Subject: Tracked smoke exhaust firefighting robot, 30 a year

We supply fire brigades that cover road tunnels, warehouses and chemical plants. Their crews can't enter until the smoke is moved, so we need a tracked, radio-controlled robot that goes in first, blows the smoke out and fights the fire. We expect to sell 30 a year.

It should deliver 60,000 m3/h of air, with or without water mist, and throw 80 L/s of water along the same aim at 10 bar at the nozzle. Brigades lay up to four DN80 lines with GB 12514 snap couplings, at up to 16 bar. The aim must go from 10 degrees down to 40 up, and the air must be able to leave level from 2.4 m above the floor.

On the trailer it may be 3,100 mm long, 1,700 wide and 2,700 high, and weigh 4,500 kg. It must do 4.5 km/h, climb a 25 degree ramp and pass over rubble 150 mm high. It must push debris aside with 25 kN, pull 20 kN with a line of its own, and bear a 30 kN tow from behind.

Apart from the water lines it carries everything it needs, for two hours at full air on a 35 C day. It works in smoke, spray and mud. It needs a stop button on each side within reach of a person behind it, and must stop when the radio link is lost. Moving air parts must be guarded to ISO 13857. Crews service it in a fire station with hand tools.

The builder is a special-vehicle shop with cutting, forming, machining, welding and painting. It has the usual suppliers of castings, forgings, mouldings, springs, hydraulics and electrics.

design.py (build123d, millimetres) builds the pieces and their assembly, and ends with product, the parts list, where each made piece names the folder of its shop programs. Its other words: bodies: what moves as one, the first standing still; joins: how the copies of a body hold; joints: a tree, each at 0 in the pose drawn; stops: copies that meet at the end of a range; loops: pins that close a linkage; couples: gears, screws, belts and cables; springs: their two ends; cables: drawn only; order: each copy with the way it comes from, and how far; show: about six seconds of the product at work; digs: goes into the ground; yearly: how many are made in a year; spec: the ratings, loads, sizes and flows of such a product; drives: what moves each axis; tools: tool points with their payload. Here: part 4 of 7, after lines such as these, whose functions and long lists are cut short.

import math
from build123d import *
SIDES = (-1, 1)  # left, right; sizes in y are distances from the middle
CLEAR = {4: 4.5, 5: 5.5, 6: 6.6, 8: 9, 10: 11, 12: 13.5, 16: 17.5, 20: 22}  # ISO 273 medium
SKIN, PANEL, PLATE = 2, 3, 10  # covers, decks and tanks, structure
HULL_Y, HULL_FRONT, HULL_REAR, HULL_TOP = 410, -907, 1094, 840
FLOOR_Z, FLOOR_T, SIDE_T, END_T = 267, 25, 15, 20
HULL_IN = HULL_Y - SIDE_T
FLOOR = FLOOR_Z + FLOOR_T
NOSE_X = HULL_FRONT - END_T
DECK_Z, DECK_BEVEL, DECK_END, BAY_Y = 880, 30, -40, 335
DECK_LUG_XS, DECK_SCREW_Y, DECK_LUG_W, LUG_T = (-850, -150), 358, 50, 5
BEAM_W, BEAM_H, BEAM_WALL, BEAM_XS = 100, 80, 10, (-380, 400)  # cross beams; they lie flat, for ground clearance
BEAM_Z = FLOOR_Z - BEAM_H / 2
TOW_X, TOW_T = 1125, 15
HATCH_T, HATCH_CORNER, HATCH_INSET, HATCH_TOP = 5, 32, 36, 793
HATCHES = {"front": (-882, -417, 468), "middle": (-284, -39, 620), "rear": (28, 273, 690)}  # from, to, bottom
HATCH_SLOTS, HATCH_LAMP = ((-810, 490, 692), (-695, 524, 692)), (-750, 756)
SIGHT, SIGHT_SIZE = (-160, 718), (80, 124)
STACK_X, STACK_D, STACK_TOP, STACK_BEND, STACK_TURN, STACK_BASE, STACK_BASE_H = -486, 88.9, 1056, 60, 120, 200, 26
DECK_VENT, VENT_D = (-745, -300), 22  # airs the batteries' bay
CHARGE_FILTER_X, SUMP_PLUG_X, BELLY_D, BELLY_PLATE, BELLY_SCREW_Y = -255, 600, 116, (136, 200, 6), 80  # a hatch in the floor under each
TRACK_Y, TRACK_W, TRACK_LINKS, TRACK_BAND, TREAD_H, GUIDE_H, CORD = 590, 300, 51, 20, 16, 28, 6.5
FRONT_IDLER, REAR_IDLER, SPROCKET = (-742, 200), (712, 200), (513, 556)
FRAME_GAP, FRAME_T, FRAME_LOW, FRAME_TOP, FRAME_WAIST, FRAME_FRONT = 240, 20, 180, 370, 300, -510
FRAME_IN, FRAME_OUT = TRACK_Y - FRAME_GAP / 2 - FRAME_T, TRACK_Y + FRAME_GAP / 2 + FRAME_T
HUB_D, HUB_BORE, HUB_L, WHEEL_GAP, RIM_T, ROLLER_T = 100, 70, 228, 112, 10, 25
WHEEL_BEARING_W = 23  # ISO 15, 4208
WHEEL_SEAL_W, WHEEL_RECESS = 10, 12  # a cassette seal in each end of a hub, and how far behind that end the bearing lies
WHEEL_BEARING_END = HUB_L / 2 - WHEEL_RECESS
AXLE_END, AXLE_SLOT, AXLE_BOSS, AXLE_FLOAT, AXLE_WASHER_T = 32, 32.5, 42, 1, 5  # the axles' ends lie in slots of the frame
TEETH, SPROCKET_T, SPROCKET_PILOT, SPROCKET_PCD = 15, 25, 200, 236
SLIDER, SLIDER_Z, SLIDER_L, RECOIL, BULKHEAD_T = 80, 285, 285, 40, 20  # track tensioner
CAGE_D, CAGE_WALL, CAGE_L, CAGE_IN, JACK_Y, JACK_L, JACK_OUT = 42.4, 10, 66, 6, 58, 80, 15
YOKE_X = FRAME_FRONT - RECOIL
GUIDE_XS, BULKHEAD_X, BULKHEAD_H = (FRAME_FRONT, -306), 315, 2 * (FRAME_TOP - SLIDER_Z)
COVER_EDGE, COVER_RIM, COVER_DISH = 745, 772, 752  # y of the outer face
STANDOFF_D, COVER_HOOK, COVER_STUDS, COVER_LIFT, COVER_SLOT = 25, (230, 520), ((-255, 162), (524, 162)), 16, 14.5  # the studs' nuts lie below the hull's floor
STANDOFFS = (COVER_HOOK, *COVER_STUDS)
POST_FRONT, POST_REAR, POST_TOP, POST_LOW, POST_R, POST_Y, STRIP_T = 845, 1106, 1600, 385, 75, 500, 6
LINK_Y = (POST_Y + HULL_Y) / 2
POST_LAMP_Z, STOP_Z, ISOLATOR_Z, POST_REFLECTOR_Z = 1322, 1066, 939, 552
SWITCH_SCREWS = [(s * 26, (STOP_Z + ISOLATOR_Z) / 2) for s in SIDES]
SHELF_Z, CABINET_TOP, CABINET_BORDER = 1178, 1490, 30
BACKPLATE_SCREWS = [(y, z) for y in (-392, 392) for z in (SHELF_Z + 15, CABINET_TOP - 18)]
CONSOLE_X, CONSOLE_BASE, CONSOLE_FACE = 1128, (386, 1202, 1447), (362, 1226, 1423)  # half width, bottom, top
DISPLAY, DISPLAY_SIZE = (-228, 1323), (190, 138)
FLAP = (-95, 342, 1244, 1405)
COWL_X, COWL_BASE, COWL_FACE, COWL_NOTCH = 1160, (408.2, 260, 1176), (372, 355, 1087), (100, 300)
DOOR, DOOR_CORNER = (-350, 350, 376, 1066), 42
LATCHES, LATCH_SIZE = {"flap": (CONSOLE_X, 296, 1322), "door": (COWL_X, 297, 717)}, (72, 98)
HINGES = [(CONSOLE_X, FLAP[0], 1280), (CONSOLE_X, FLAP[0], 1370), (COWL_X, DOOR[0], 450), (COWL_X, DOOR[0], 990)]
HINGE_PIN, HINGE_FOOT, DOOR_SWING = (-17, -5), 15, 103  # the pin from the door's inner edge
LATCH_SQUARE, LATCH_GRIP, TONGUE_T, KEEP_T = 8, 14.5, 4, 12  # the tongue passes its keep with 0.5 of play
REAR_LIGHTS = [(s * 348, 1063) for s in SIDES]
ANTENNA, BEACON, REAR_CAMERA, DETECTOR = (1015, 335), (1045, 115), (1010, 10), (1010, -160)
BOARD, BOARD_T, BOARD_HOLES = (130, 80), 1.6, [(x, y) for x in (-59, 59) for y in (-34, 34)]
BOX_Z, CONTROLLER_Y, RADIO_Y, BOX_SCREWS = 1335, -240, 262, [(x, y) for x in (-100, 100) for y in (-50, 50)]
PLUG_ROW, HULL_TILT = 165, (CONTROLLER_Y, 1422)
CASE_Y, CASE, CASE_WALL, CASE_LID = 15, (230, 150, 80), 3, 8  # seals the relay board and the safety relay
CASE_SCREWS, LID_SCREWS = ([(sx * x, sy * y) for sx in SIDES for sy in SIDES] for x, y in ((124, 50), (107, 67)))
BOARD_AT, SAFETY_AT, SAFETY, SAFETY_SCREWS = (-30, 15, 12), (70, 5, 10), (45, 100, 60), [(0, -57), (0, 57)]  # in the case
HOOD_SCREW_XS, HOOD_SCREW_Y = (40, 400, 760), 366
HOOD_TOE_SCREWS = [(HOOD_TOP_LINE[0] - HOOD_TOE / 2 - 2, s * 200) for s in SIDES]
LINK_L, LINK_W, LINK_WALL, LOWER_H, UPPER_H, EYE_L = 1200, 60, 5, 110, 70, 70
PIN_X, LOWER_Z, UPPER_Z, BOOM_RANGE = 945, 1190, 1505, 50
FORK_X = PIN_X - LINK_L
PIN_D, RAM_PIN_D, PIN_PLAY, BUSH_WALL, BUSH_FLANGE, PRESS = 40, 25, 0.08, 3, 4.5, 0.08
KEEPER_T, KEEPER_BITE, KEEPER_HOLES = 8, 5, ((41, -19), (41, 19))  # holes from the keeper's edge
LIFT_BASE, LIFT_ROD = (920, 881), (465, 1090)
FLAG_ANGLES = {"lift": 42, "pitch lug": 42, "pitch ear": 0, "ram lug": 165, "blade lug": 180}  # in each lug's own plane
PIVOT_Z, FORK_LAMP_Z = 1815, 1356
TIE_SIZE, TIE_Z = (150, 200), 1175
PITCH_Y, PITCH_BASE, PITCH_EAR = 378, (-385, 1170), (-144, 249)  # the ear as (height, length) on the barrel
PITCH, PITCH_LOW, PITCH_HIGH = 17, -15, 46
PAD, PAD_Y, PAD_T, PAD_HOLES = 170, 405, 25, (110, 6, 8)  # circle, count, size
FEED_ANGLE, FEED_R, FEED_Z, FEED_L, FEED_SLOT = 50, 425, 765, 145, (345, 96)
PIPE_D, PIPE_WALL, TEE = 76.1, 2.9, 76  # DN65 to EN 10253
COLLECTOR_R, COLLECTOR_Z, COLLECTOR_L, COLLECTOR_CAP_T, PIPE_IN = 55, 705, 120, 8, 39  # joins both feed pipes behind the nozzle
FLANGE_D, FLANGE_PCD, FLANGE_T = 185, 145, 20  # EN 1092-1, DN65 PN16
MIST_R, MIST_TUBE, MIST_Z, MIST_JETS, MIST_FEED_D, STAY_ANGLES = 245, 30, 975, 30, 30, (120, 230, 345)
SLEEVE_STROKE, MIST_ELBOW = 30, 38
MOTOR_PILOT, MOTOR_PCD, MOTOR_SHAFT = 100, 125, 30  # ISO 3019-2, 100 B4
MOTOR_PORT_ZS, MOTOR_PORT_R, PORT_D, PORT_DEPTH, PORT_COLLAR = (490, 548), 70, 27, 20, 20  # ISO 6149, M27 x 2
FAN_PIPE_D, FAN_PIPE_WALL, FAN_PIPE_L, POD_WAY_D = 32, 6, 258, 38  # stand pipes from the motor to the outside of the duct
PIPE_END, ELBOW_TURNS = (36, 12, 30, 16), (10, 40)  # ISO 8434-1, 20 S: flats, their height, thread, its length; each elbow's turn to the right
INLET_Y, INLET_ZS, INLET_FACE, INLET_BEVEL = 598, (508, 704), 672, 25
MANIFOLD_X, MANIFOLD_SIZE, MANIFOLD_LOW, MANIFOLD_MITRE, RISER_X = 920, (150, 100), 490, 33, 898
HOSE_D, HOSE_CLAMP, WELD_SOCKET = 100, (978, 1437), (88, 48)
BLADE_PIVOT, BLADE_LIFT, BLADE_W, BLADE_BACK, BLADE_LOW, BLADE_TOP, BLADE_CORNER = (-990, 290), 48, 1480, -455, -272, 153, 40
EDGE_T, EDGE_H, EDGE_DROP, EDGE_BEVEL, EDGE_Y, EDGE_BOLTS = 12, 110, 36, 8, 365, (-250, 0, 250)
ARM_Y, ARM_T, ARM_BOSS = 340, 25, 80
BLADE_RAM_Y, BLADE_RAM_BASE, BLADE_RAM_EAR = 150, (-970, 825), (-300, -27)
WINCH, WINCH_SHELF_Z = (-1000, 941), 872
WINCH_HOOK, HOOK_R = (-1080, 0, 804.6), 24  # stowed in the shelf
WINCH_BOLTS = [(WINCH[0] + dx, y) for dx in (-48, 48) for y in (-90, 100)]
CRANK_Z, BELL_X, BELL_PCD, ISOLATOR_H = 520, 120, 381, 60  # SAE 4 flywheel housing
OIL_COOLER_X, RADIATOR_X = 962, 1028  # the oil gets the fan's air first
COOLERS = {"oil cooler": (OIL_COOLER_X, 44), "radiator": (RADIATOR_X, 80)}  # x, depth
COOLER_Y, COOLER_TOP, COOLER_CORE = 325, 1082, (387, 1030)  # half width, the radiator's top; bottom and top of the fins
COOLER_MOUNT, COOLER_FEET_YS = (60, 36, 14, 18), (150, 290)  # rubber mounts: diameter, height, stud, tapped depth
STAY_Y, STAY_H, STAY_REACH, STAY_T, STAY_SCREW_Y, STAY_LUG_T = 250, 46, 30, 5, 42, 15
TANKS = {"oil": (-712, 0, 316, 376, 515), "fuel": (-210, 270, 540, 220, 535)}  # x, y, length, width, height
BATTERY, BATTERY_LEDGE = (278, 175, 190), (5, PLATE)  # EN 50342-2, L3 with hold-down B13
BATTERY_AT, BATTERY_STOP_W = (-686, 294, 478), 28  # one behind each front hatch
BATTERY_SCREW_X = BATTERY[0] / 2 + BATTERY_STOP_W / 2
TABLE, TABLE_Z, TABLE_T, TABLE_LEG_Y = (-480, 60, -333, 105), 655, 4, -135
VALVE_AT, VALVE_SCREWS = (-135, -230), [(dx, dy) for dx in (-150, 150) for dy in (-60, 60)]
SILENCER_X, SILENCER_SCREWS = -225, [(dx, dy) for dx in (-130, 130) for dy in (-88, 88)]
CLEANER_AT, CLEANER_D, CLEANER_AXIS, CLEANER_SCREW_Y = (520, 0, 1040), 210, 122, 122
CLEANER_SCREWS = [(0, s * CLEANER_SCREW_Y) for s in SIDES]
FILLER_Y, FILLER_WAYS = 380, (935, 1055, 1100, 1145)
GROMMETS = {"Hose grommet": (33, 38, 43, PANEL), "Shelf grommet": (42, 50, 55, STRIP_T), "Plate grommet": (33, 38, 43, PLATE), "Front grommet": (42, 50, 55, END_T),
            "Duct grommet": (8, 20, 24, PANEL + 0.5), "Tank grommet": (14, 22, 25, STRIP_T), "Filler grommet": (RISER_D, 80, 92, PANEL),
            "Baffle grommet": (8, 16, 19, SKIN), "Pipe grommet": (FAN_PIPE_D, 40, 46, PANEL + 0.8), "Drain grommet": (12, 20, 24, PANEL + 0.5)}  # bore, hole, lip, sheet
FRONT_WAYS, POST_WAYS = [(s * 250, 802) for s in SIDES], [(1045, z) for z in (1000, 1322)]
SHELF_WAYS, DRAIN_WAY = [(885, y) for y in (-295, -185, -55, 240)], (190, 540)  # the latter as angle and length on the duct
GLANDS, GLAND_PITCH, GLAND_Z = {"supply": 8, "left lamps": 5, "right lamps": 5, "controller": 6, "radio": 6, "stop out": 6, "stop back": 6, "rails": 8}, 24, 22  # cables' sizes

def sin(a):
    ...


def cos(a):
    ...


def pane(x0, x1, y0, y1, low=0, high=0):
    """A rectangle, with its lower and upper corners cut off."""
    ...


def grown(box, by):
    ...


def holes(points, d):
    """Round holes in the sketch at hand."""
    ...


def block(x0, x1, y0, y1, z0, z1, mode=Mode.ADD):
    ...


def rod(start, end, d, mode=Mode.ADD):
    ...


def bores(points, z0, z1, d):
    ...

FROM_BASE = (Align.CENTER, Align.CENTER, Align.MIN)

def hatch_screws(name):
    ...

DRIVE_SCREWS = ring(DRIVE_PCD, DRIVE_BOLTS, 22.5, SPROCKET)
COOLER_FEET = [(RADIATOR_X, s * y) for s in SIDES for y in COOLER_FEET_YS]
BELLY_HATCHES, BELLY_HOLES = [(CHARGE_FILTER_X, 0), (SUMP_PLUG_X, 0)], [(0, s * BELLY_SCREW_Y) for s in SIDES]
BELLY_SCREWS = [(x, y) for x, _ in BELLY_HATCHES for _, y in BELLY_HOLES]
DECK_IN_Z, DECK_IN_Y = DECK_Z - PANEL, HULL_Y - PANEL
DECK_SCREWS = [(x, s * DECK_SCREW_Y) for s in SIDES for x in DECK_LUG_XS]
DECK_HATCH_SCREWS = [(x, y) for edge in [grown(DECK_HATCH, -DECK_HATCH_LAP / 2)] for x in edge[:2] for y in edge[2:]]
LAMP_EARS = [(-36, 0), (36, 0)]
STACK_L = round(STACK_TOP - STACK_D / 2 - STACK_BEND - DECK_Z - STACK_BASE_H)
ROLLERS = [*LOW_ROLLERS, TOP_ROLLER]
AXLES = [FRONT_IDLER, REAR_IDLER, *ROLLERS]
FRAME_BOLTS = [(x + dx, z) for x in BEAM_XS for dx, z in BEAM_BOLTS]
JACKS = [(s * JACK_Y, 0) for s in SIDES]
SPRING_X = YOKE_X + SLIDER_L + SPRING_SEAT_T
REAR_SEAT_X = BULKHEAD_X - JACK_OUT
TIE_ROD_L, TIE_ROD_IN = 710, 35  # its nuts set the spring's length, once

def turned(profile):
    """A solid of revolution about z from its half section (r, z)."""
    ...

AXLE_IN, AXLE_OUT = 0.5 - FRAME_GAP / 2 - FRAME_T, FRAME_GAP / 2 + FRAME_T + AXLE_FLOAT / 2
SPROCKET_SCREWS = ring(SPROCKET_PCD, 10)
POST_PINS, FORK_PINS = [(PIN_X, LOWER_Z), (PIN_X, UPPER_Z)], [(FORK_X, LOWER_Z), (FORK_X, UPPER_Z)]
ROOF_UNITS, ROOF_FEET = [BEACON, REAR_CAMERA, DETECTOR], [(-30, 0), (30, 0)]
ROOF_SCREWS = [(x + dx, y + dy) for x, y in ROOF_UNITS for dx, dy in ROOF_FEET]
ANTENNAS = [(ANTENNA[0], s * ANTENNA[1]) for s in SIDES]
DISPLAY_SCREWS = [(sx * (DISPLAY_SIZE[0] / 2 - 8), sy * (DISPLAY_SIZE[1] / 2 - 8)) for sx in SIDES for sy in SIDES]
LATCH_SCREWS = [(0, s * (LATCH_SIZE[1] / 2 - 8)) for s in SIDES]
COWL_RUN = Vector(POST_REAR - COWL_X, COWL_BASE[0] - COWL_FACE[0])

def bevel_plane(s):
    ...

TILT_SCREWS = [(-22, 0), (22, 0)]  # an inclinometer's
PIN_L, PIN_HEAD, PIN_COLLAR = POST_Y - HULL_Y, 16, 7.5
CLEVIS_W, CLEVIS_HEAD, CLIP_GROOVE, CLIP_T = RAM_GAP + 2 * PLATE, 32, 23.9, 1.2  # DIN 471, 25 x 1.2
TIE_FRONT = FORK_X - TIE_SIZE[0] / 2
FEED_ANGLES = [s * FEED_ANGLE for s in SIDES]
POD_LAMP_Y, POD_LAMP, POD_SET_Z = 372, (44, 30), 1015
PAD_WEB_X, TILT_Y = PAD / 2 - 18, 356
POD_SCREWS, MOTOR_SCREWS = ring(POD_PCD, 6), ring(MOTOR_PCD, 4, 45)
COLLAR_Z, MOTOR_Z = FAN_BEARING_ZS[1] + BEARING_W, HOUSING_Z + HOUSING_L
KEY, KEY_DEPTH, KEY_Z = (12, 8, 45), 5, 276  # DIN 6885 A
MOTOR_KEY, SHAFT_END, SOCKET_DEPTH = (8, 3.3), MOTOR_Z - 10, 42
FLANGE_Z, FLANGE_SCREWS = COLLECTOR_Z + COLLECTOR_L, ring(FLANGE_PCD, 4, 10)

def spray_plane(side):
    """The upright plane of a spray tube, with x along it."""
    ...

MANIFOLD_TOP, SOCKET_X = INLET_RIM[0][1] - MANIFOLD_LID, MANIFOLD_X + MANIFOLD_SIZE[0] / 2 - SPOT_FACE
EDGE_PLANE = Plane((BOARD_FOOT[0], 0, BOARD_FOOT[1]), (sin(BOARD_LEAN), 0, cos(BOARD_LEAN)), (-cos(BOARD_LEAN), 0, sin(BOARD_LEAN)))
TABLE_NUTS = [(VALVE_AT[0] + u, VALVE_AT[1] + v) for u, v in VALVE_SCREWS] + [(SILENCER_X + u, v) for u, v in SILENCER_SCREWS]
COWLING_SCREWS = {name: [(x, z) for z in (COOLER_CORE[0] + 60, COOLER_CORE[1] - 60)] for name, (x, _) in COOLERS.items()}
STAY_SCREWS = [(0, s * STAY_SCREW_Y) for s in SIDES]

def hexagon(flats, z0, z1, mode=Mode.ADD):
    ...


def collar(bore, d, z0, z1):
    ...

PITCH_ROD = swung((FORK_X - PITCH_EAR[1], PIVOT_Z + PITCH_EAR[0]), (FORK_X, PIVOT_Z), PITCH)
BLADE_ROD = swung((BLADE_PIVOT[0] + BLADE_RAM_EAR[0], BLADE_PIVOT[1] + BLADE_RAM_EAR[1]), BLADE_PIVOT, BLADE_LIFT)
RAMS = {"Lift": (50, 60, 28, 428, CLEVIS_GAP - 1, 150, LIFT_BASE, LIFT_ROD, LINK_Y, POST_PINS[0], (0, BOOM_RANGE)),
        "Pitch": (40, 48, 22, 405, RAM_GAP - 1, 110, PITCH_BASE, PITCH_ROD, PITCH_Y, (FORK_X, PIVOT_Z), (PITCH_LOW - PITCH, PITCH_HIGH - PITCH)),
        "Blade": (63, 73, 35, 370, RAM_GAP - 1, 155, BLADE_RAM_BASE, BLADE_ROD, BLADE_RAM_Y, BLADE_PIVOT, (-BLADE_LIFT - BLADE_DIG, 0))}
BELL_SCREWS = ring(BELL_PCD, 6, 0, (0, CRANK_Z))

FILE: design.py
def make_pump_stack():
    with BuildPart() as part:
        for x0, x1, half in ((-45, 95, 104), (-195, -55, 104), (-345, -205, 88)):  # left travel, right travel, fan
            block(x0, x1, -half, half, CRANK_Z - half, CRANK_Z + half)
        fillet(part.edges().filter_by(Axis.X), 30)
        rod((-440, 0, CRANK_Z), (BELL_X, 0, CRANK_Z), 127)  # through drive and service pump
        rod((BELL_X - 15, 0, CRANK_Z), (BELL_X, 0, CRANK_Z), 404)
        rod((BELL_X, 0, CRANK_Z), (BELL_X + 8, 0, CRANK_Z), 361.9)
        rod((BELL_X, 0, CRANK_Z), (BELL_X + 48, 0, CRANK_Z), 180)  # flexible coupling
        rod((CHARGE_FILTER_X, 0, 340), (CHARGE_FILTER_X, 0, CRANK_Z), 90)  # charge filter
        for y, z in BELL_SCREWS:
            rod((BELL_X - 15, y, z), (BELL_X, y, z), CLEAR[10], Mode.SUBTRACT)
    return part.part


def make_engine_mount():
    with BuildPart() as part:
        add(turned([(0, 0), (40, 0), (40, 5), (34, ISOLATOR_H / 2), (40, ISOLATOR_H - 5), (40, ISOLATOR_H), (0, ISOLATOR_H)]))
        bores([(0, 0)], 0, 20, 12)
        bores([(0, 0)], ISOLATOR_H - 20, ISOLATOR_H, 12)
    return part.part


def make_cooler_mount():
    """Tapped at its foot, with a stud on top."""
    d, height, stud, depth = COOLER_MOUNT
    with BuildPart() as part:
        add(turned([(0, 0), (d / 2, 0), (d / 2, 3), (d / 2 - 3, height / 2), (d / 2, height - 3), (d / 2, height), (6, height), (6, height + stud), (0, height + stud)]))
        bores([(0, 0)], 0, depth, 12)
    return part.part


RADIATOR_FOOT = FLOOR + COOLER_MOUNT[1]
COOLER_TAPS = {name: [(6, (x, s * COOLER_Y, z), (x, s * (COOLER_Y - 12), z)) for s in SIDES for x, z in screws] for name, screws in COWLING_SCREWS.items()}
COOLER_TAPS["radiator"] += [(12, (x, y, RADIATOR_FOOT), (x, y, RADIATOR_FOOT + 20)) for x, y in COOLER_FEET]
COOLER_TAPS["radiator"] += [(8, (RADIATOR_X, y, COOLER_TOP), (RADIATOR_X, y, COOLER_TOP - 15)) for s in SIDES for _, dy in STAY_SCREWS for y in [s * STAY_Y + dy]]


def make_radiator():
    """Its tanks lie above and below its core."""
    x, depth = COOLERS["radiator"]
    with BuildPart() as part:
        block(x - depth / 2, x + depth / 2, -COOLER_Y, COOLER_Y, RADIATOR_FOOT, COOLER_TOP)
        fillet(part.edges().filter_by(Axis.Y), 6)
        with GridLocations(1, 30, 1, 21):
            block(x - depth, x + depth, -8, 8, *COOLER_CORE, Mode.SUBTRACT)
        for d, *ends in COOLER_TAPS["radiator"]:
            rod(*ends, d, Mode.SUBTRACT)
    return part.part


def make_oil_cooler():
    """Its tanks stand at the sides of its core."""
    (x, depth), (low, high) = COOLERS["oil cooler"], COOLER_CORE
    with BuildPart() as part:
        block(x - depth / 2, x + depth / 2, -COOLER_Y, COOLER_Y, low + 1, high - 1)
        with GridLocations(1, 30, 1, 19):
            block(x - depth, x + depth, -8, 8, low + 10, high - 10, Mode.SUBTRACT)
        for d, *ends in COOLER_TAPS["oil cooler"]:
            rod(*ends, d, Mode.SUBTRACT)
    return part.part


POLES = [(s * 112, -56) for s in SIDES]  # minus, plus


def make_battery():
    (length, width, height), (ledge, foot) = BATTERY, BATTERY_LEDGE
    with BuildPart() as part:
        Box(length - 2 * ledge, width - 2 * ledge, height - 18, align=FROM_BASE)
        fillet(part.edges().filter_by(Axis.Z), 8)
        Box(length, width, foot, align=FROM_BASE)
        block(ledge - length / 2 + 8, length / 2 - ledge - 8, -25, width / 2 - ledge, height - 18, height)
        for x, y in POLES:
            rod((x, y, height - 18), (x, y, height), 18)
    return part.part


def make_main_fuse():
    """Clamps on the battery's post at the origin."""
    with BuildPart() as part:
        block(-75, 16, -16, 16, 2, 16)
        for x in (-60, -32):
            block(x - 11, x + 11, -11, 11, 16, 42)
        bores([(0, 0)], 0, 16, 18)
    return part.part


def make_valve_bank():
    with BuildPart() as part:
        block(-165, 165, -75, 75, 0, 12)
        for x in range(-108, 109, 54):
            block(x - 26, x + 26, -45, 45, 12, 110)
            rod((x, -95, 65), (x, 95, 65), 42)
        bores(VALVE_SCREWS, 0, 12, CLEAR[8])
    return part.part


def make_silencer():
    axis, outlet = 85, STACK_X - SILENCER_X
    with BuildPart() as part:
        rod((-205, 0, axis), (205, 0, axis), 150)
        fillet(part.edges().filter_by(GeomType.CIRCLE), 20)
        rod((outlet - 30, 0, axis), (225, 0, axis), 62)
        rod((outlet, 0, axis), (outlet, 0, DECK_Z + 15 - TABLE_Z), 58)
        for x in {u for u, _ in SILENCER_SCREWS}:
            block(x - 15, x + 15, -102, 102, 0, 4)
            block(x - 15, x + 15, -45, 45, 4, 40)
        bores(SILENCER_SCREWS, 0, 4, CLEAR[8])
    return part.part


def make_air_cleaner():
    with BuildPart() as part:
        rod((-170, 0, CLEANER_AXIS), (170, 0, CLEANER_AXIS), CLEANER_D)
        fillet(part.edges().filter_by(GeomType.CIRCLE), 15)
        rod((-200, 0, CLEANER_AXIS), (0, 0, CLEANER_AXIS), 65)
        rod((110, 0, CLEANER_AXIS), (110, 0, CLEANER_AXIS + CLEANER_D / 2 + 32), 65)
        block(-20, 20, -CLEANER_SCREW_Y - 15, CLEANER_SCREW_Y + 15, 0, 4)
        block(-20, 20, -45, 45, 4, 45)
        bores(CLEANER_SCREWS, 0, 4, CLEAR[8])
    return part.part


def make_return_filter():
    with BuildPart() as part:
        add(turned([(0, -200), (45, -200), (45, 0), (72, 0), (72, 8), (50, 8), (50, 55), (40, 65), (0, 65)]))
        bores([(0, s * 62) for s in SIDES], 0, 8, CLEAR[6])
    return part.part


def make_filler():
    return turned([(29.8, -8), (29.8, 0), (34, 0), (34, 34), (38, 34), (38, 55), (35, 58), (0, 58), (0, 50), (26, 50), (26, -8)])


def make_deck_vent():
    return turned([(7, -14), (VENT_D / 2, -14), (VENT_D / 2, 0), (19, 0), (19, 12), (24, 12), (24, 28, 3), (0, 28), (0, 22), (7, 22)])


def make_tank_plug():
    with BuildPart() as part:
        rod((0, 0, -8), (0, 0, 0), 10)
        rod((0, 0, 0), (0, 0, 4), 14)
        hexagon(5, -1, 4, Mode.SUBTRACT)
    return part.part


MOTOR_PORTS = [[(-r, 0, z - MOTOR_Z) for r in (MOTOR_PORT_R, MOTOR_PORT_R - PORT_DEPTH)] for z in MOTOR_PORT_ZS]


def make_fan_motor():
    """z runs forward from its flange."""
    with BuildPart() as part:
        with BuildSketch():
            RectangleRounded(116, 116, 14)
        extrude(amount=15)
        add(turned([(0, -9), (MOTOR_PILOT / 2 - 0.03, -9), (MOTOR_PILOT / 2 - 0.03, 15), (50, 15), (50, 45), (53, 55), (53, 150), (46, 160), (0, 160)]))
        block(-MOTOR_PORT_R, 0, -24, 24, MOTOR_PORT_ZS[0] - MOTOR_Z - 24, MOTOR_PORT_ZS[1] - MOTOR_Z + 24)
        for ends in MOTOR_PORTS:
            rod(*ends, PORT_D, Mode.SUBTRACT)
        bores(MOTOR_SCREWS, 0, 15, CLEAR[10])
        bores([(0, 0)], -9, 100, MOTOR_SHAFT)
        bores([(0, 0)], 20, 110, 80)
    return part.part


def make_fan_motor_shaft():
    with BuildPart() as part:
        rod((0, 0, -47), (0, 0, 30), MOTOR_SHAFT - 0.04)
        rod((0, 0, 20.1), (0, 0, 109.9), 79.9)  # cylinder block
        block(0, MOTOR_SHAFT / 2 + 3, 0.02 - MOTOR_KEY[0] / 2, MOTOR_KEY[0] / 2 - 0.02, -45, -13)
    return part.part


PIPE_BORE, STUD_L, ELBOW_NUT = 16, 16, 14


def make_port_stud():
    r = FAN_PIPE_D / 2
    return turned([(PIPE_BORE / 2, -STUD_L), (PORT_D / 2, -STUD_L), (PORT_D / 2, 0), (r, 0), (r, PORT_COLLAR), (r - FAN_PIPE_WALL, PORT_COLLAR), (PIPE_BORE / 2, 0)])


def make_pipe_end():
    flats, height, d, length = PIPE_END
    with BuildPart() as part:
        hexagon(flats, 0, height)
        rod((0, 0, height), (0, 0, height + length), d)
        bores([(0, 0)], 0, height + length, PIPE_BORE)
    return part.part


ELBOW_RISE, ELBOW_REACH = 34, 32


def make_pipe_elbow():
    """Its nut stands on z = 0, and the hose leaves along x."""
    knee, mouth = (0, 0, ELBOW_RISE), (ELBOW_REACH, 0, ELBOW_RISE)
    with BuildPart() as part:
        hexagon(PIPE_END[0], 0, ELBOW_NUT + 5)
        block(-13, 13, -13, 13, ELBOW_NUT + 5, ELBOW_RISE + 13)
        rod(knee, mouth, 24)
        bores([(0, 0)], 0, ELBOW_NUT, PIPE_END[2])
        bores([(0, 0)], 0, ELBOW_RISE + 9, PIPE_BORE + 1)
        rod(knee, mouth, PIPE_BORE, Mode.SUBTRACT)
    return part.part


def make_key():
    with BuildPart() as part:
        with BuildSketch():
            SlotOverall(KEY[2], KEY[0])
        extrude(amount=KEY[1])
    return part.part


def make_o_ring(bore, cord):
    with BuildPart() as part:
        Torus((bore + cord) / 2, cord / 2)
    return part.part


def make_elbow(d, wall, radius):
    """From the origin along z, and a quarter turn toward +x."""
    with BuildPart() as part:
        with BuildSketch():
            Circle(d / 2)
            Circle(d / 2 - wall, mode=Mode.SUBTRACT)
        revolve(axis=Axis((radius, 0, 0), (0, 1, 0)), revolution_arc=90)
    return part.part


MIST_VALVE = (COLLECTOR_R - 3, MIST_R - MIST_ELBOW)  # its ends, from the barrel's axis


def make_mist_valve():
    """Drawn open. z runs with the water; its actuator stands toward +x."""
    length = MIST_VALVE[1] - MIST_VALVE[0]
    with BuildPart() as part:
        rod((0, 0, 0), (0, 0, length), MIST_FEED_D)
        block(-28, 28, -28, 28, 55, 115)
        rod((0, 0, 85), (40, 0, 85), 30)
        block(36, 96, -36, 36, 50, 140)
        bores([(0, 0)], 0, length, MIST_FEED_D - 4)
    return part.part


def make_tee():
    with BuildPart() as part:
        for d, mode in ((PIPE_D, Mode.ADD), (PIPE_D - 2 * PIPE_WALL, Mode.SUBTRACT)):
            rod((0, 0, -TEE), (0, 0, TEE), d, mode)
            rod((-TEE, 0, 0), (0, 0, 0), d - 0.2, mode)
    return part.part


def make_hose_union(threaded):
    with BuildPart() as part:
        hexagon(98, 8, 30)
        rod((0, 0, 0), (0, 0, 38), 92)
        if threaded:
            rod((0, 0, -20), (0, 0, 0), 75.2)
        bores([(0, 0)], -20, 38, 64)
    return part.part


def make_inlet_coupling():
    """A DN80 snap coupling to GB 12514, with its check valve."""
    return turned([(31, -22), (37.6, -22), (37.6, 0), (41.5, 0), (41.5, 12), (40, 14), (40, 27), (47, 29), (47, 44), (42, 46), (42, 56), (49, 58), (49, 65), (42, 67),
        (42, 82), (45, 84), (45, 89), (38, 91), (38, 112), (40, 114), (40, 121), (38, 123), (33, 123), (31, 60)])


NOZZLE_SLEEVE_Z, NOZZLE_L = 175, 260


def make_nozzle():
    z = NOZZLE_SLEEVE_Z
    with BuildPart() as part:
        add(turned([(35, 0), (FLANGE_D / 2, 0), (FLANGE_D / 2, 18), (50, 18), (50, 50), (58, 58), (58, 100), (50, 108), (50, z - 10), (62, z - 10), (62, z),
            (55, z), (55, z + 60), (62, z + 60), (62, z + 75), (48, z + 75), (35, z)]))
        rod((0, 0, z - 60), (0, 0, z + 80), 16)
        rod((0, 0, z + 75), (0, 0, NOZZLE_L), 74)  # baffle
        block(-40, 40, -2, 2, z - 60, z - 20)
        rod((62, -43, 30), (62, -43, z - 12), 44)  # screw actuator
        rod((-30, -42, 80), (-68, -96, 80), 62)  # the ball valve's actuator
        bores(FLANGE_SCREWS, 0, 18, CLEAR[16])
    return part.part


def make_nozzle_sleeve():
    z, lip = NOZZLE_SLEEVE_Z, NOZZLE_SLEEVE_Z + 60 - SLEEVE_STROKE
    return turned([(55.05, z), (72, z), (72, z + 70), (82, z + 75), (82, z + 105), (70, z + 105), (62.05, z + 85), (62.05, lip), (55.05, lip)])


def make_winch():
    """y runs along its drum."""
    foot = WINCH_SHELF_Z - WINCH[1]
    with BuildPart() as part:
        rod((0, -240, 0), (0, -100, 0), 116)  # gearbox
        rod((0, 110, 0), (0, 265, 0), 88)  # motor
        fillet(part.edges().filter_by(GeomType.CIRCLE), 8)
        for y in {v for _, v in WINCH_BOLTS}:
            block(-62, 62, y - 12, y + 12, foot, 72)
        for s in SIDES:
            rod((s * 52, -105, 62), (s * 52, 115, 62), 14)
        rod((0, -100, 0), (0, 110, 0), 40)
        bores([(x - WINCH[0], y) for x, y in WINCH_BOLTS], foot, foot + 20, 10)
    return part.part


def make_winch_drum():
    return turned([(20.05, -77.5), (55, -77.5), (55, -72), (30, -72), (30, 82), (55, 82), (55, 87.5), (20.05, 87.5)])


def make_winch_rope():
    return collar(60, 100, -71.5, 81.5)


def make_winch_hook():
    """Its swaged shank ends at the origin."""
    with BuildPart() as part:
        with BuildLine(Plane.XZ) as path:
            Line((0, 0), (0, 60))
            CenterArc((HOOK_R, 60), HOOK_R, 180, -180)
            Line((2 * HOOK_R, 60), (2 * HOOK_R, 45))
        with BuildSketch():
            Circle(9)
        sweep(path=path.line)
    return part.part


def make_marker_lamp():
    with BuildPart() as part:
        with BuildSketch():
            SlotOverall(62, 32)
        extrude(amount=26)
        fillet(part.edges().group_by(Axis.Z)[-1], 8)
        with BuildSketch():
            SlotOverall(86, 16)
            holes(LAMP_EARS, CLEAR[4])
        extrude(amount=4)
    return part.part


def make_stop_button():
    """For a 22 mm hole to IEC 60947-5-1."""
    return turned([(0, -14), (11, -14), (11, 0), (17, 0), (17, 8), (18, 10), (18, 27), (14, 31), (0, 31)])


def make_contact_block():
    """With the ring nut that holds it on the button's neck."""
    with BuildPart() as part:
        rod((0, 0, 0), (0, 0, 14), 29)
        block(-15, 15, -21, 21, 14, 46)
        bores([(0, 0)], 0, 14, 22)
    return part.part


def make_isolator():
    """Its neck comes through the plate from behind; two M10 studs and two small terminals."""
    with BuildPart() as part:
        add(turned([(0, -50), (24, -50), (24, 0), (11, 0), (11, 11), (4, 11), (4, 23), (0, 23)]))
        for s in SIDES:
            rod((0, s * 13, -72), (0, s * 13, -50), 10)
            rod((s * 16, 0, -60), (s * 16, 0, -50), 5)
    return part.part


def make_isolator_knob():
    with BuildPart() as part:
        add(turned([(18, -7), (25, -7), (25, 8), (22, 12), (0, 12), (0, 0), (18, 0)]))
        block(-6, 6, -22, 22, 12, 22)
        bores([(0, 0)], 0, 14, 8)
    return part.part


def make_rear_light():
    return turned([(0, -14), (6, -14), (6, 0), (11, 0), (11, 3), (7, 7), (0, 8)])


def make_antenna():
    return turned([(0, -16), (8, -16), (8, 0), (15, 0), (15, 25), (10, 30), (10, 426), (12, 427), (12, 435), (0, 435)])


def make_beacon():
    with BuildPart() as part:
        add(turned([(0, 0), (42, 0), (42, 40), (45, 40), (45, 60), (40, 62), (40, 102, 8), (0, 102)]))
        bores(ROOF_FEET, 0, 12, 5)
    return part.part


def make_camera():
    with BuildPart() as part:
        block(-45, 45, -34, 34, 0, 66)
        fillet(part.edges().filter_by(Axis.X), 8)
        rod((36, 0, 38), (45, 0, 38), 36, Mode.SUBTRACT)
        bores(ROOF_FEET, 0, 12, 5)
    return part.part


def make_front_camera():
    with BuildPart() as part:
        block(-40, 40, -30, 30, 0, 4)
        block(-22, 22, -30, 30, 4, 70)
        for s in SIDES:
            bores([(0, s * 14)], 64, 70, 22)
        bores(ROOF_FEET, 0, 4, CLEAR[5])
    return part.part


def make_gas_detector():
    with BuildPart() as part:
        block(-45, 45, -60, 60, 0, 82)
        fillet(part.edges().filter_by(Axis.X).group_by(Axis.Z)[-1], 10)
        block(41, 45, -48, 30, 12, 68, Mode.SUBTRACT)
        bores(ROOF_FEET, 0, 12, 5)
    return part.part


def make_display():
    w, h = DISPLAY_SIZE
    with BuildPart() as part:
        block(-w / 2, w / 2, -h / 2, h / 2, 0, 9)
        fillet(part.edges().filter_by(Axis.Z), 4)
        block(-w / 2 + 30, w / 2 - 30, -h / 2 + 26, h / 2 - 26, 8, 9, Mode.SUBTRACT)
        block(-w / 2 + 17, w / 2 - 17, -h / 2 + 17, h / 2 - 17, -40, 0)
        bores(DISPLAY_SCREWS, 0, 7.5, 4)
    return part.part


def make_latch():
    w, h = LATCH_SIZE
    with BuildPart() as part:
        block(-w / 2, w / 2, -h / 2, h / 2, 0, 8)
        fillet(part.edges().filter_by(Axis.Z), 6)
        block(-w / 2 + 8, w / 2 - 8, -h / 2 + 16, h / 2 - 16, -13.5, 0)
        block(14, w / 2 - 11, -h / 2 + 19, h / 2 - 19, -10, 8, Mode.SUBTRACT)
        block(-2, 12, -2, 12, -8.05, -3.95, Mode.SUBTRACT)  # a quarter turn
        bores(LATCH_SCREWS, 0, 7, 4)
        bores([(0, 0)], -14, 8, 14)
    return part.part


def make_latch_spindle():
    half = LATCH_SQUARE / 2
    with BuildPart() as part:
        rod((0, 0, -LATCH_GRIP), (0, 0, 8), 13.9)
        block(-half, half, -half, half, 0.5 - LATCH_GRIP - TONGUE_T, -LATCH_GRIP)
        block(0, 11.5, -2, 2, -8, -4)
        block(-5, 5, -1, 1, 4, 8, Mode.SUBTRACT)  # for the key
        bores([(0, 0)], -LATCH_GRIP - TONGUE_T, -6, 5)
    return part.part


def make_hinge():
    """The part on the frame. x runs from the door's edge across the door, z outward from its inner face."""
    x, z = HINGE_PIN
    with BuildPart() as part:
        for s in SIDES:
            block(x - 3.5, x + 13, s * 10, s * 20, z - 5, 0)
        rod((x, -20, z), (x, 20, z), 5)
    return part.part


def make_hinge_leaf():
    """A swan neck that reaches round the frame's edge."""
    x, z = HINGE_PIN
    with BuildPart() as part:
        with BuildSketch(Plane.XZ):
            with Locations(HINGE_PIN):
                Circle(23)
                Circle(20, mode=Mode.SUBTRACT)
            add(pane(x, HINGE_FOOT, z - 23, 0), mode=Mode.INTERSECT)
            add(pane(x - 1.5, x + 1.5, z - 22.9, z))
            add(pane(4, HINGE_FOOT, -3, 0))
            with Locations(HINGE_PIN):
                Circle(4.5)
                Circle(2.53, mode=Mode.SUBTRACT)
        extrude(amount=9.9, both=True)
    return part.part


def plug_x(k, count):
    return PLUG_ROW * ((k + 0.5) / count - 0.5)


def make_box(height, plugs):
    """A sealed electronics case with a row of coded plugs along its lower edge."""
    half = PLUG_ROW / plugs / 2 - 4
    with BuildPart() as part:
        block(-110, 110, -65, 65, 0, 5)
        block(-88, 88, -65, 65, 5, height)
        for k in range(plugs):
            block(plug_x(k, plugs) - half, plug_x(k, plugs) + half, -85, -65, 10, 34)
        bores(BOX_SCREWS, 0, 5, CLEAR[5])
    return part.part


GLAND_XS = {name: GLAND_PITCH * (k - (len(GLANDS) - 1) / 2) for k, name in enumerate(GLANDS)}
BOARD_BOSSES, SAFETY_BOSSES = ([(at[0] + x, at[1] + y) for x, y in points] for at, points in ((BOARD_AT, BOARD_HOLES), (SAFETY_AT, SAFETY_SCREWS)))


def make_board_case():
    """With a gland for each cable in its lower wall."""
    x, y, depth = CASE[0] / 2, CASE[1] / 2, CASE[2]
    with BuildPart() as part:
        block(-x, x, -y, y, 0, depth)
        fillet(part.edges().filter_by(Axis.Z), 8)
        with BuildSketch(Plane.XY.offset(CASE_WALL)):
            add(pane(*grown((-x, x, -y, y), -CASE_WALL), 19, 19))
        extrude(amount=depth, mode=Mode.SUBTRACT)
        for u, v in CASE_SCREWS:
            block(math.copysign(x - 1, u), math.copysign(x + 17, u), v - 9, v + 9, 0, 5)
        for points, top, d in ((BOARD_BOSSES, BOARD_AT[2], 3), (SAFETY_BOSSES, SAFETY_AT[2], 4)):
            for u, v in points:
                rod((u, v, 1), (u, v, top), 2 * d + 1)
            bores(points, 2, top, d)
        for name, u in GLAND_XS.items():
            rod((u, -y - 20, GLAND_Z), (u, -y, GLAND_Z), 20)
            rod((u, -y - 20, GLAND_Z), (u, 8 - y, GLAND_Z), GLANDS[name], Mode.SUBTRACT)
        bores(CASE_SCREWS, 0, 5, CLEAR[5])
        bores(LID_SCREWS, depth - 12, depth, 4)
    return part.part


def make_case_lid():
    with BuildPart() as part:
        with BuildSketch():
            RectangleRounded(*CASE[:2], 8)
            holes(LID_SCREWS, CLEAR[4])
        extrude(amount=CASE_LID)
    return part.part


def make_safety_relay():
    with BuildPart() as part:
        Box(*SAFETY, align=FROM_BASE)
        Box(16, SAFETY[1] + 24, 4, align=FROM_BASE)
        bores(SAFETY_SCREWS, 0, 4, CLEAR[4])
    return part.part


def make_inclinometer():
    with BuildPart() as part:
        block(-30, 30, -18, 18, 0, 22)
        fillet(part.edges().filter_by(Axis.Z), 5)
        bores(TILT_SCREWS, 0, 22, CLEAR[5])
    return part.part


def make_reflector():
    with BuildPart() as part:
        Box(272, 42, 0.6, align=FROM_BASE)
    return part.part


def make_weld_socket(length):
    """ISO 228, G2 1/2."""
    return collar(75.2, WELD_SOCKET[0], 0, length)


def make_grommet(name):
    bore, hole, lip, sheet = (size / 2 for size in GROMMETS[name])
    half = [(hole, sheet), (lip, sheet), (lip, sheet + 1), (hole, sheet + 3), (bore + 1, sheet + 3), (bore, sheet + 2)]
    return turned(half + [(r, -z) for r, z in half[::-1]])


def make_work_lamp():
    return turned([(0, 0), (POD_LAMP[0] / 2 - 0.2, 0), (POD_LAMP[0] / 2 - 0.2, POD_LAMP[1]), (0, POD_LAMP[1] + 3)])


def make_mist_jet():
    with BuildPart() as part:
        rod((0, 0, 0), (0, 0, 10), 16)
        hexagon(14, 10, 18)
        bores([(0, 0)], 0, 18, 3)
    return part.part


def make_spray_jet():
    return turned([(2.5, 0), (8, 0), (8, 6), (6, 8), (6, 14), (9, 16), (9, 26), (5, 30), (1.5, 30)])


# ---------------------------------------------------------------- where each copy stands

def on(point, way, across=None):
    return Plane(origin=point, x_dir=across, z_dir=way).location


def pair(x, y, z=0):
    return [Location((x, s * y, z)) for s in SIDES]


def pairs(x, ys, z=0):
    return [Location((x, s * y, z)) for s in SIDES for y in ys]


def turned_pair(x, y, z=0):
    """A piece that is drawn for the left side, and turned end for end on the right."""
    return [Location((x, -y, z)), Location((x, y, z), (0, 0, 180))]


def facing(points, y, way=1, turn=0):
    """At each (x, z) on both sides, with z outward, or inward."""
    return [on((x, s * y, z), (0, s * way, 0), (cos(turn), 0, sin(turn))) for s in SIDES for x, z in points]


def astern(points, x, way=1, turn=0):
    return [on((x, y, z), (way, 0, 0), (0, cos(turn), sin(turn))) for y, z in points]


def level(points, z, way=1):
    return [on((x, y, z), (0, 0, way), (1, 0, 0)) for x, y in points]


def polar(points, z):
    """Upright, with x away from the middle."""
    return [on((x, y, z), (0, 0, 1), (x, y, 0)) for x, y in points]


def within(frames, places):
    return [frame * place for frame in frames for place in places]


def by_side(*lists):
    """Several lists of left and right places as one, with all the left ones first."""
    return [p for k in (0, 1) for some in lists for p in some[k * len(some) // 2:(k + 1) * len(some) // 2]]


def straddle(gap):
    """The middles of two plates with that gap between them."""
    return -(gap + PLATE) / 2, (gap + PLATE) / 2


def ram_places(name, end):
    *_, base, pin, y, _, _ = RAMS[name]
    x, z = (base, pin)[end]
    return [on((x, s * y, z), (pin[0] - base[0], 0, pin[1] - base[1]), (0, 1, 0)) for s in SIDES]


HOME = [Location()]
ORIGIN, OUTWARD = [(0, 0)], lambda r, z=FEED_Z, way=1: on((r, 0, z), (way, 0, 0), (0, 0, 1))
BARREL = [on((FORK_X, 0, PIVOT_Z), (-cos(PITCH), 0, sin(PITCH)), (sin(PITCH), 0, cos(PITCH)))]
BLADE = [Location((BLADE_PIVOT[0], 0, BLADE_PIVOT[1]), (0, BLADE_LIFT, 0))]
FEEDS = within(BARREL, [Rot(Z=a) for a in FEED_ANGLES])
WHEELS = facing(AXLES, TRACK_Y)
IDLERS, ROLLER_WHEELS = facing(AXLES[:2], TRACK_Y), facing(ROLLERS, TRACK_Y)
AXLE_WASHERS = within(WHEELS, level(ORIGIN, -FRAME_GAP / 2 - FRAME_T, -1) + level(ORIGIN, AXLE_OUT))
TIE_RODS = [(s * TRACK_Y, SLIDER_Z) for s in SIDES]
JACK_SCREWS = [(y + dy, z) for y, z in TIE_RODS for dy, _ in JACKS]
SPRAYS = [spray_plane(s).location for s in SIDES]


def barrel(*places):
    return within(BARREL, places)


def along(*zs):
    return [Pos(0, 0, z) for z in zs]


BOOM_PINS = by_side(facing(POST_PINS, POST_Y), facing(FORK_PINS, POST_Y, turn=180), facing([BLADE_PIVOT], ARM_Y + PIN_L / 2, turn=90))
LIFT_PINS = facing([LIFT_BASE], POST_Y)
KEEPERS = by_side(within(BOOM_PINS, [Pos(PIN_D / 2 - KEEPER_BITE)]), within(LIFT_PINS, [Pos(RAM_PIN_D / 2 - KEEPER_BITE)]))
CLEVIS_PINS = by_side(*(facing([point], y + CLEVIS_W / 2, turn=FLAG_ANGLES[name] + lean) for name, point, y, lean in (
    ("lift", LIFT_ROD, LINK_Y, 0), ("pitch lug", PITCH_BASE, PITCH_Y, 0), ("pitch ear", PITCH_ROD, PITCH_Y, 90 - PITCH),
    ("ram lug", BLADE_RAM_BASE, BLADE_RAM_Y, 0), ("blade lug", BLADE_ROD, BLADE_RAM_Y, -BLADE_LIFT))))
PADS = barrel(*(on((0, s * PAD_Y, 0), (0, s, 0), (-s, 0, 0)) for s in SIDES))
MARKERS = by_side(facing([HATCH_LAMP], HULL_Y + HATCH_T), facing([(FORK_X, FORK_LAMP_Z)], POST_Y, turn=90),
    astern([(s * LINK_Y, POST_LAMP_Z) for s in SIDES], POST_REAR, turn=90))
LATCH_PLACES = [p for x, y, z in LATCHES.values() for p in astern([(y, z)], x)]
HINGE_PLACES = [p for x, y, z in HINGES for p in astern([(y, z)], x - SKIN)]
BOXES = astern([(CONTROLLER_Y, BOX_Z), (RADIO_Y, BOX_Z)], POST_FRONT)
CASE_PLACE = astern([(CASE_Y, BOX_Z)], POST_FRONT)
BOARD_PLACE, SAFETY_PLACE, LID_PLACE = (within(CASE_PLACE, [Pos(*at)]) for at in (BOARD_AT, SAFETY_AT, (0, 0, CASE[2])))

TILTS = [on((PIN_X - LINK_L / 2, LINK_Y - LINK_W / 2, LOWER_Z), (0, -1, 0), (1, 0, 0)), *barrel(on((PAD_WEB_X + STRIP_T, TILT_Y, 0), (1, 0, 0), (0, 0, 1))),
    *astern([HULL_TILT], POST_FRONT)]
MIST = barrel(*along(MIST_Z))
EDGES = within(BLADE, [EDGE_PLANE.location * Pos(0, s * EDGE_Y) for s in SIDES])
MANIFOLDS = pair(MANIFOLD_X, INLET_Y, MANIFOLD_TOP)
INLETS = [(s * INLET_Y, z) for s in SIDES for z in INLET_ZS]
RISERS = [(RISER_X, s * INLET_Y) for s in SIDES]
TANK_AT = {name: [Location((x, y, FLOOR))] for name, (x, y, *_) in TANKS.items()}
OIL_TOP, FUEL_TOP = (FLOOR + TANKS[name][4] for name in ("oil", "fuel"))
SUCTION_X = TANKS["oil"][0] + TANKS["oil"][2] / 2 - PANEL
FRONT_CAMERA = astern([(0, TIE_Z)], TIE_FRONT, -1)
BATTERIES = turned_pair(*BATTERY_AT)
BATTERY_ENDS = within(BATTERIES, polar([(s * BATTERY_SCREW_X, 0) for s in SIDES], 0))
HOOD_SCREWS = [(x, s * HOOD_SCREW_Y) for s in SIDES for x in HOOD_SCREW_XS]
PODS = barrel(Rot(Z=180), Rot())
STAY_MOUNTS = [(s * STAY_Y, COOLER_TOP + STAY_H) for s in SIDES]
FAN_PORTS = barrel(*(OUTWARD(-MOTOR_PORT_R, z, -1) for z in MOTOR_PORT_ZS))

AT = {
    "Hull floor": along(FLOOR_Z),
    "Belly plate": level(BELLY_HATCHES, FLOOR_Z),
    "Belly screw": level(BELLY_SCREWS, FLOOR_Z - BELLY_PLATE[2], -1),
    "Hull side": pair(0, HULL_Y - SIDE_T / 2),
    "Hull front": [Pos(NOSE_X)],
    "Hull rear": [Pos(HULL_REAR - END_T)],
    "Tow eye": [Pos(TOW_X, 0, FLOOR_Z - TOW_T)],
    "Cross beam": [Pos(x, 0, BEAM_Z) for x in BEAM_XS],
    "Beam flange": by_side(*(pair(x, FRAME_IN - FRAME_T / 2) for x in BEAM_XS)),
    "Drive collar": facing([SPROCKET], HULL_Y),
    "Left sill": HOME,
    "Right sill": HOME,
    "Deck lug": by_side(*(turned_pair(x, 0) for x in DECK_LUG_XS)),
    "Sill nut": level(HOOD_SCREWS, DECK_IN_Z, -1),
    "Weld nut": level(DECK_SCREWS, DECK_IN_Z - LUG_T, -1) + level(TABLE_NUTS, TABLE_Z - TABLE_T, -1),
    "Deck": HOME,
    "Deck screw": level(DECK_SCREWS, DECK_Z),
    "Deck nut": level(DECK_HATCH_SCREWS + HOOD_TOE_SCREWS, DECK_IN_Z, -1),
    "Deck vent": level([DECK_VENT], DECK_Z),
    "Vent nut": level([DECK_VENT], DECK_IN_Z, -1),
    "Deck hatch": along(DECK_Z),
    "Deck hatch screw": level(DECK_HATCH_SCREWS, DECK_Z + PANEL),
    "Stack base": [Pos(STACK_X, 0, DECK_Z)],
    "Stack pipe": [Pos(STACK_X, 0, DECK_Z + STACK_BASE_H)],
    "Stack elbow": [Location((STACK_X, 0, DECK_Z + STACK_BASE_H + STACK_L), (0, 0, STACK_TURN))],
    "Front hatch": pair(0, HULL_Y + HATCH_T / 2),
    "Middle hatch": pair(0, HULL_Y + HATCH_T / 2),
    "Rear hatch": pair(0, HULL_Y + HATCH_T / 2),
    "Sight pane": facing([SIGHT], HULL_Y, -1),
    "Hatch screw": facing([p for name in HATCHES for p in hatch_screws(name)], HULL_Y + HATCH_T),
    "Inner frame plate": pair(0, FRAME_IN + FRAME_T / 2),
    "Outer frame plate": pair(0, FRAME_OUT - FRAME_T / 2),
    "Slider guide": by_side(*(pair(x, TRACK_Y, SLIDER_Z) for x in GUIDE_XS)),
    "Frame bulkhead": pair(BULKHEAD_X, TRACK_Y, SLIDER_Z),
    "Frame top": pair(0, TRACK_Y, FRAME_TOP),
    "Frame screw": facing(FRAME_BOLTS, FRAME_IN - FRAME_T, -1),
    "Idler slider": pair(YOKE_X, TRACK_Y, SLIDER_Z),
    "Idler yoke": pair(YOKE_X, TRACK_Y, SLIDER_Z),
    "Idler arm": pairs(FRONT_IDLER[0], (FRAME_IN + FRAME_T / 2, FRAME_OUT - FRAME_T / 2), FRONT_IDLER[1]),
    "Recoil spring": astern(TIE_RODS, SPRING_X),
    "Spring seat": by_side(astern(TIE_RODS, YOKE_X + SLIDER_L), astern(TIE_RODS, REAR_SEAT_X, -1)),
    "Tie rod": astern(TIE_RODS, YOKE_X + SLIDER_L + TIE_ROD_L - TIE_ROD_IN),
    "Cage sleeve": astern(TIE_RODS, REAR_SEAT_X - CAGE_IN),
    "Tie rod nut": by_side(*(astern(TIE_RODS, REAR_SEAT_X - CAGE_IN + CAGE_L + x) for x in (0, 18))),
    "Jack screw": astern(JACK_SCREWS, REAR_SEAT_X + JACK_L),
    "Jack nut": astern(JACK_SCREWS, BULKHEAD_X + BULKHEAD_T),
    "Wheel hub": WHEELS,
    "Wheel axle": WHEELS,
    "Axle spacer": within(WHEELS, along(WHEEL_BEARING_END)),
    "Wheel bearing inner": within(WHEELS, along(-WHEEL_BEARING_END, WHEEL_BEARING_END - WHEEL_BEARING_W)),
    "Wheel bearing outer": within(WHEELS, along(-WHEEL_BEARING_END, WHEEL_BEARING_END - WHEEL_BEARING_W)),
    "Wheel seal": within(WHEELS, along(-HUB_L / 2, HUB_L / 2 - WHEEL_SEAL_W)),
    "Axle washer": AXLE_WASHERS,
    "Axle screw": within(AXLE_WASHERS, along(AXLE_WASHER_T)),
    "Idler disc": within(IDLERS, [p for way in SIDES for p in level(ORIGIN, way * (WHEEL_GAP / 2 + 10), way)]),
    "Idler rim": within(IDLERS, [p for way in SIDES for p in level(ORIGIN, way * WHEEL_GAP / 2, way)]),
    "Roller disc": within(ROLLER_WHEELS, [p for way in SIDES for p in level(ORIGIN, way * WHEEL_GAP / 2, way)]),
    "Travel drive case": facing([SPROCKET], FRAME_IN + FRAME_T),
    "Travel drive hub": facing([SPROCKET], FRAME_IN + FRAME_T),
    "Drive screw": facing(DRIVE_SCREWS, HULL_IN, -1),
    "Sprocket": [on((SPROCKET[0], s * TRACK_Y, SPROCKET[1]), (0, -1, 0), (1, 0, 0)) for s in SIDES],
    "Sprocket screw": within(facing([SPROCKET], TRACK_Y), level(SPROCKET_SCREWS, SPROCKET_T / 2)),
    "Track": pair(0, TRACK_Y),
    "Left track cover": facing(ORIGIN, COVER_EDGE)[:1],
    "Right track cover": facing(ORIGIN, COVER_EDGE)[1:],
    "Hub grille": facing([FRONT_IDLER], COVER_DISH - PANEL, -1),
    "Cover standoff": facing(STANDOFFS, FRAME_IN + FRAME_T),
    "Cover stud": facing(STANDOFFS, FRAME_IN - 18, -1),
    "Cover nut": by_side(facing([COVER_HOOK], FRAME_IN - 0.5, -1), facing(COVER_STUDS, FRAME_IN, -1)),
    "Inner post plate": pair(0, HULL_Y + PLATE / 2),
    "Outer post plate": pair(0, POST_Y - PLATE / 2),
    "Left post back": [Pos(0, -LINK_Y)],
    "Right post back": [Pos(0, LINK_Y)],
    "Post front": pair(POST_FRONT, LINK_Y),
    "Post filler": turned_pair(POST_FRONT + PANEL / 2, 0),
    "Cabinet shelf": along(SHELF_Z),
    "Hose grommet": astern([(s * FILLER_Y, z) for s in SIDES for z in FILLER_WAYS], POST_FRONT + PANEL / 2),
    "Shelf grommet": level(SHELF_WAYS, SHELF_Z - STRIP_T / 2),
    "Plate grommet": facing([*POST_WAYS, (FORK_X, FORK_LAMP_Z)], HULL_Y + PLATE / 2),
    "Front grommet": astern(FRONT_WAYS, NOSE_X + END_T / 2),
    "Cabinet frame": [Pos(POST_FRONT)],
    "Cabinet skin": HOME,
    "Console": HOME,
    "Console flap": [Pos(CONSOLE_X)],
    "Cowl": HOME,
    "Cowl cheek": [on((COWL_X - SKIN, s * COWL_FACE[0], 0), (0, 0, 1), (COWL_RUN.X, s * COWL_RUN.Y, 0)) * Pos(0, -s * SKIN / 2) for s in SIDES],
    "Cowl foot": pair(0, HULL_Y + SKIN / 2),
    "Rear door": [Pos(COWL_X)],
    "Door grille": [Pos(COWL_X - SKIN)],
    "Door hinge": HINGE_PLACES,
    "Hinge leaf": HINGE_PLACES,
    "Door stop": [p for (x, _, z), edge in zip(LATCHES.values(), (FLAP[1], DOOR[1])) for p in astern([(edge, z)], x - SKIN)],
    "Latch": LATCH_PLACES,
    "Latch spindle": LATCH_PLACES,
    "Latch screw": within(LATCH_PLACES, level(LATCH_SCREWS, -SKIN, -1)),
    "Latch tongue": within(LATCH_PLACES, along(-LATCH_GRIP)),
    "Tongue screw": within(LATCH_PLACES, level(ORIGIN, -LATCH_GRIP - TONGUE_T, -1)),
    "Display": astern([DISPLAY], CONSOLE_X),
    "Display screw": within(astern([DISPLAY], CONSOLE_X), level(DISPLAY_SCREWS, -SKIN, -1)),
    "Rear light": astern(REAR_LIGHTS, COWL_X),
    "Rear light nut": astern(REAR_LIGHTS, COWL_X - SKIN, -1),
    "Backplate": [Pos(POST_FRONT)],
    "Backplate screw": astern(BACKPLATE_SCREWS, POST_FRONT - PANEL, -1),
    "Controller": BOXES[:1],
    "Radio": BOXES[1:],
    "Box screw": within(BOXES, level(BOX_SCREWS, 5)) + within(CASE_PLACE, level(CASE_SCREWS, 5)),
    "Box nut": within(BOXES, level(BOX_SCREWS, -PANEL, -1)) + within(CASE_PLACE, level(CASE_SCREWS, -PANEL, -1)),
    "Board case": CASE_PLACE,
    "Case lid": LID_PLACE,
    "Lid screw": within(LID_PLACE, level(LID_SCREWS, CASE_LID)),
    "Safety relay": SAFETY_PLACE,
    "Relay screw": within(SAFETY_PLACE, level(SAFETY_SCREWS, 4)),
    "Relay board": BOARD_PLACE,
    "Board screw": within(BOARD_PLACE, level(BOARD_HOLES, BOARD_T)),
    "Antenna": level(ANTENNAS, CABINET_TOP),
    "Antenna nut": level(ANTENNAS, CABINET_TOP - PANEL, -1),
    "Beacon": level([BEACON], CABINET_TOP),
    "Rear camera": level([REAR_CAMERA], CABINET_TOP),
    "Gas detector": level([DETECTOR], CABINET_TOP),
    "Roof screw": level(ROOF_SCREWS, CABINET_TOP - PANEL, -1),
    "Left switch plate": [Pos(POST_REAR, -LINK_Y)],
    "Right switch plate": [Pos(POST_REAR, LINK_Y)],
    "Switch screw": astern([(s * LINK_Y + y, z) for s in SIDES for y, z in SWITCH_SCREWS], POST_REAR + PANEL),
    "Stop button": astern([(s * LINK_Y, STOP_Z) for s in SIDES], POST_REAR + PANEL),
    "Contact block": astern([(s * LINK_Y, STOP_Z) for s in SIDES], POST_REAR, -1),
    "Isolator": astern([(-LINK_Y, ISOLATOR_Z)], POST_REAR),
    "Isolator nut": astern([(-LINK_Y, ISOLATOR_Z)], POST_REAR + PANEL),
    "Isolator knob": astern([(-LINK_Y, ISOLATOR_Z)], POST_REAR + 11),
    "Marker lamp": MARKERS,
    "Marker screw": within(MARKERS, level(LAMP_EARS, 4)),
    "Reflector": by_side(facing([(-393, 231)], COVER_DISH), facing([(33, LOWER_Z)], LINK_Y + LINK_W / 2),
        astern([(s * LINK_Y, POST_REFLECTOR_Z) for s in SIDES], POST_REAR, turn=90)),
    "Hood top": HOME,
    "Hood bevel": [bevel_plane(s).location for s in SIDES],
    "Left hood side": HOME,
    "Right hood side": HOME,
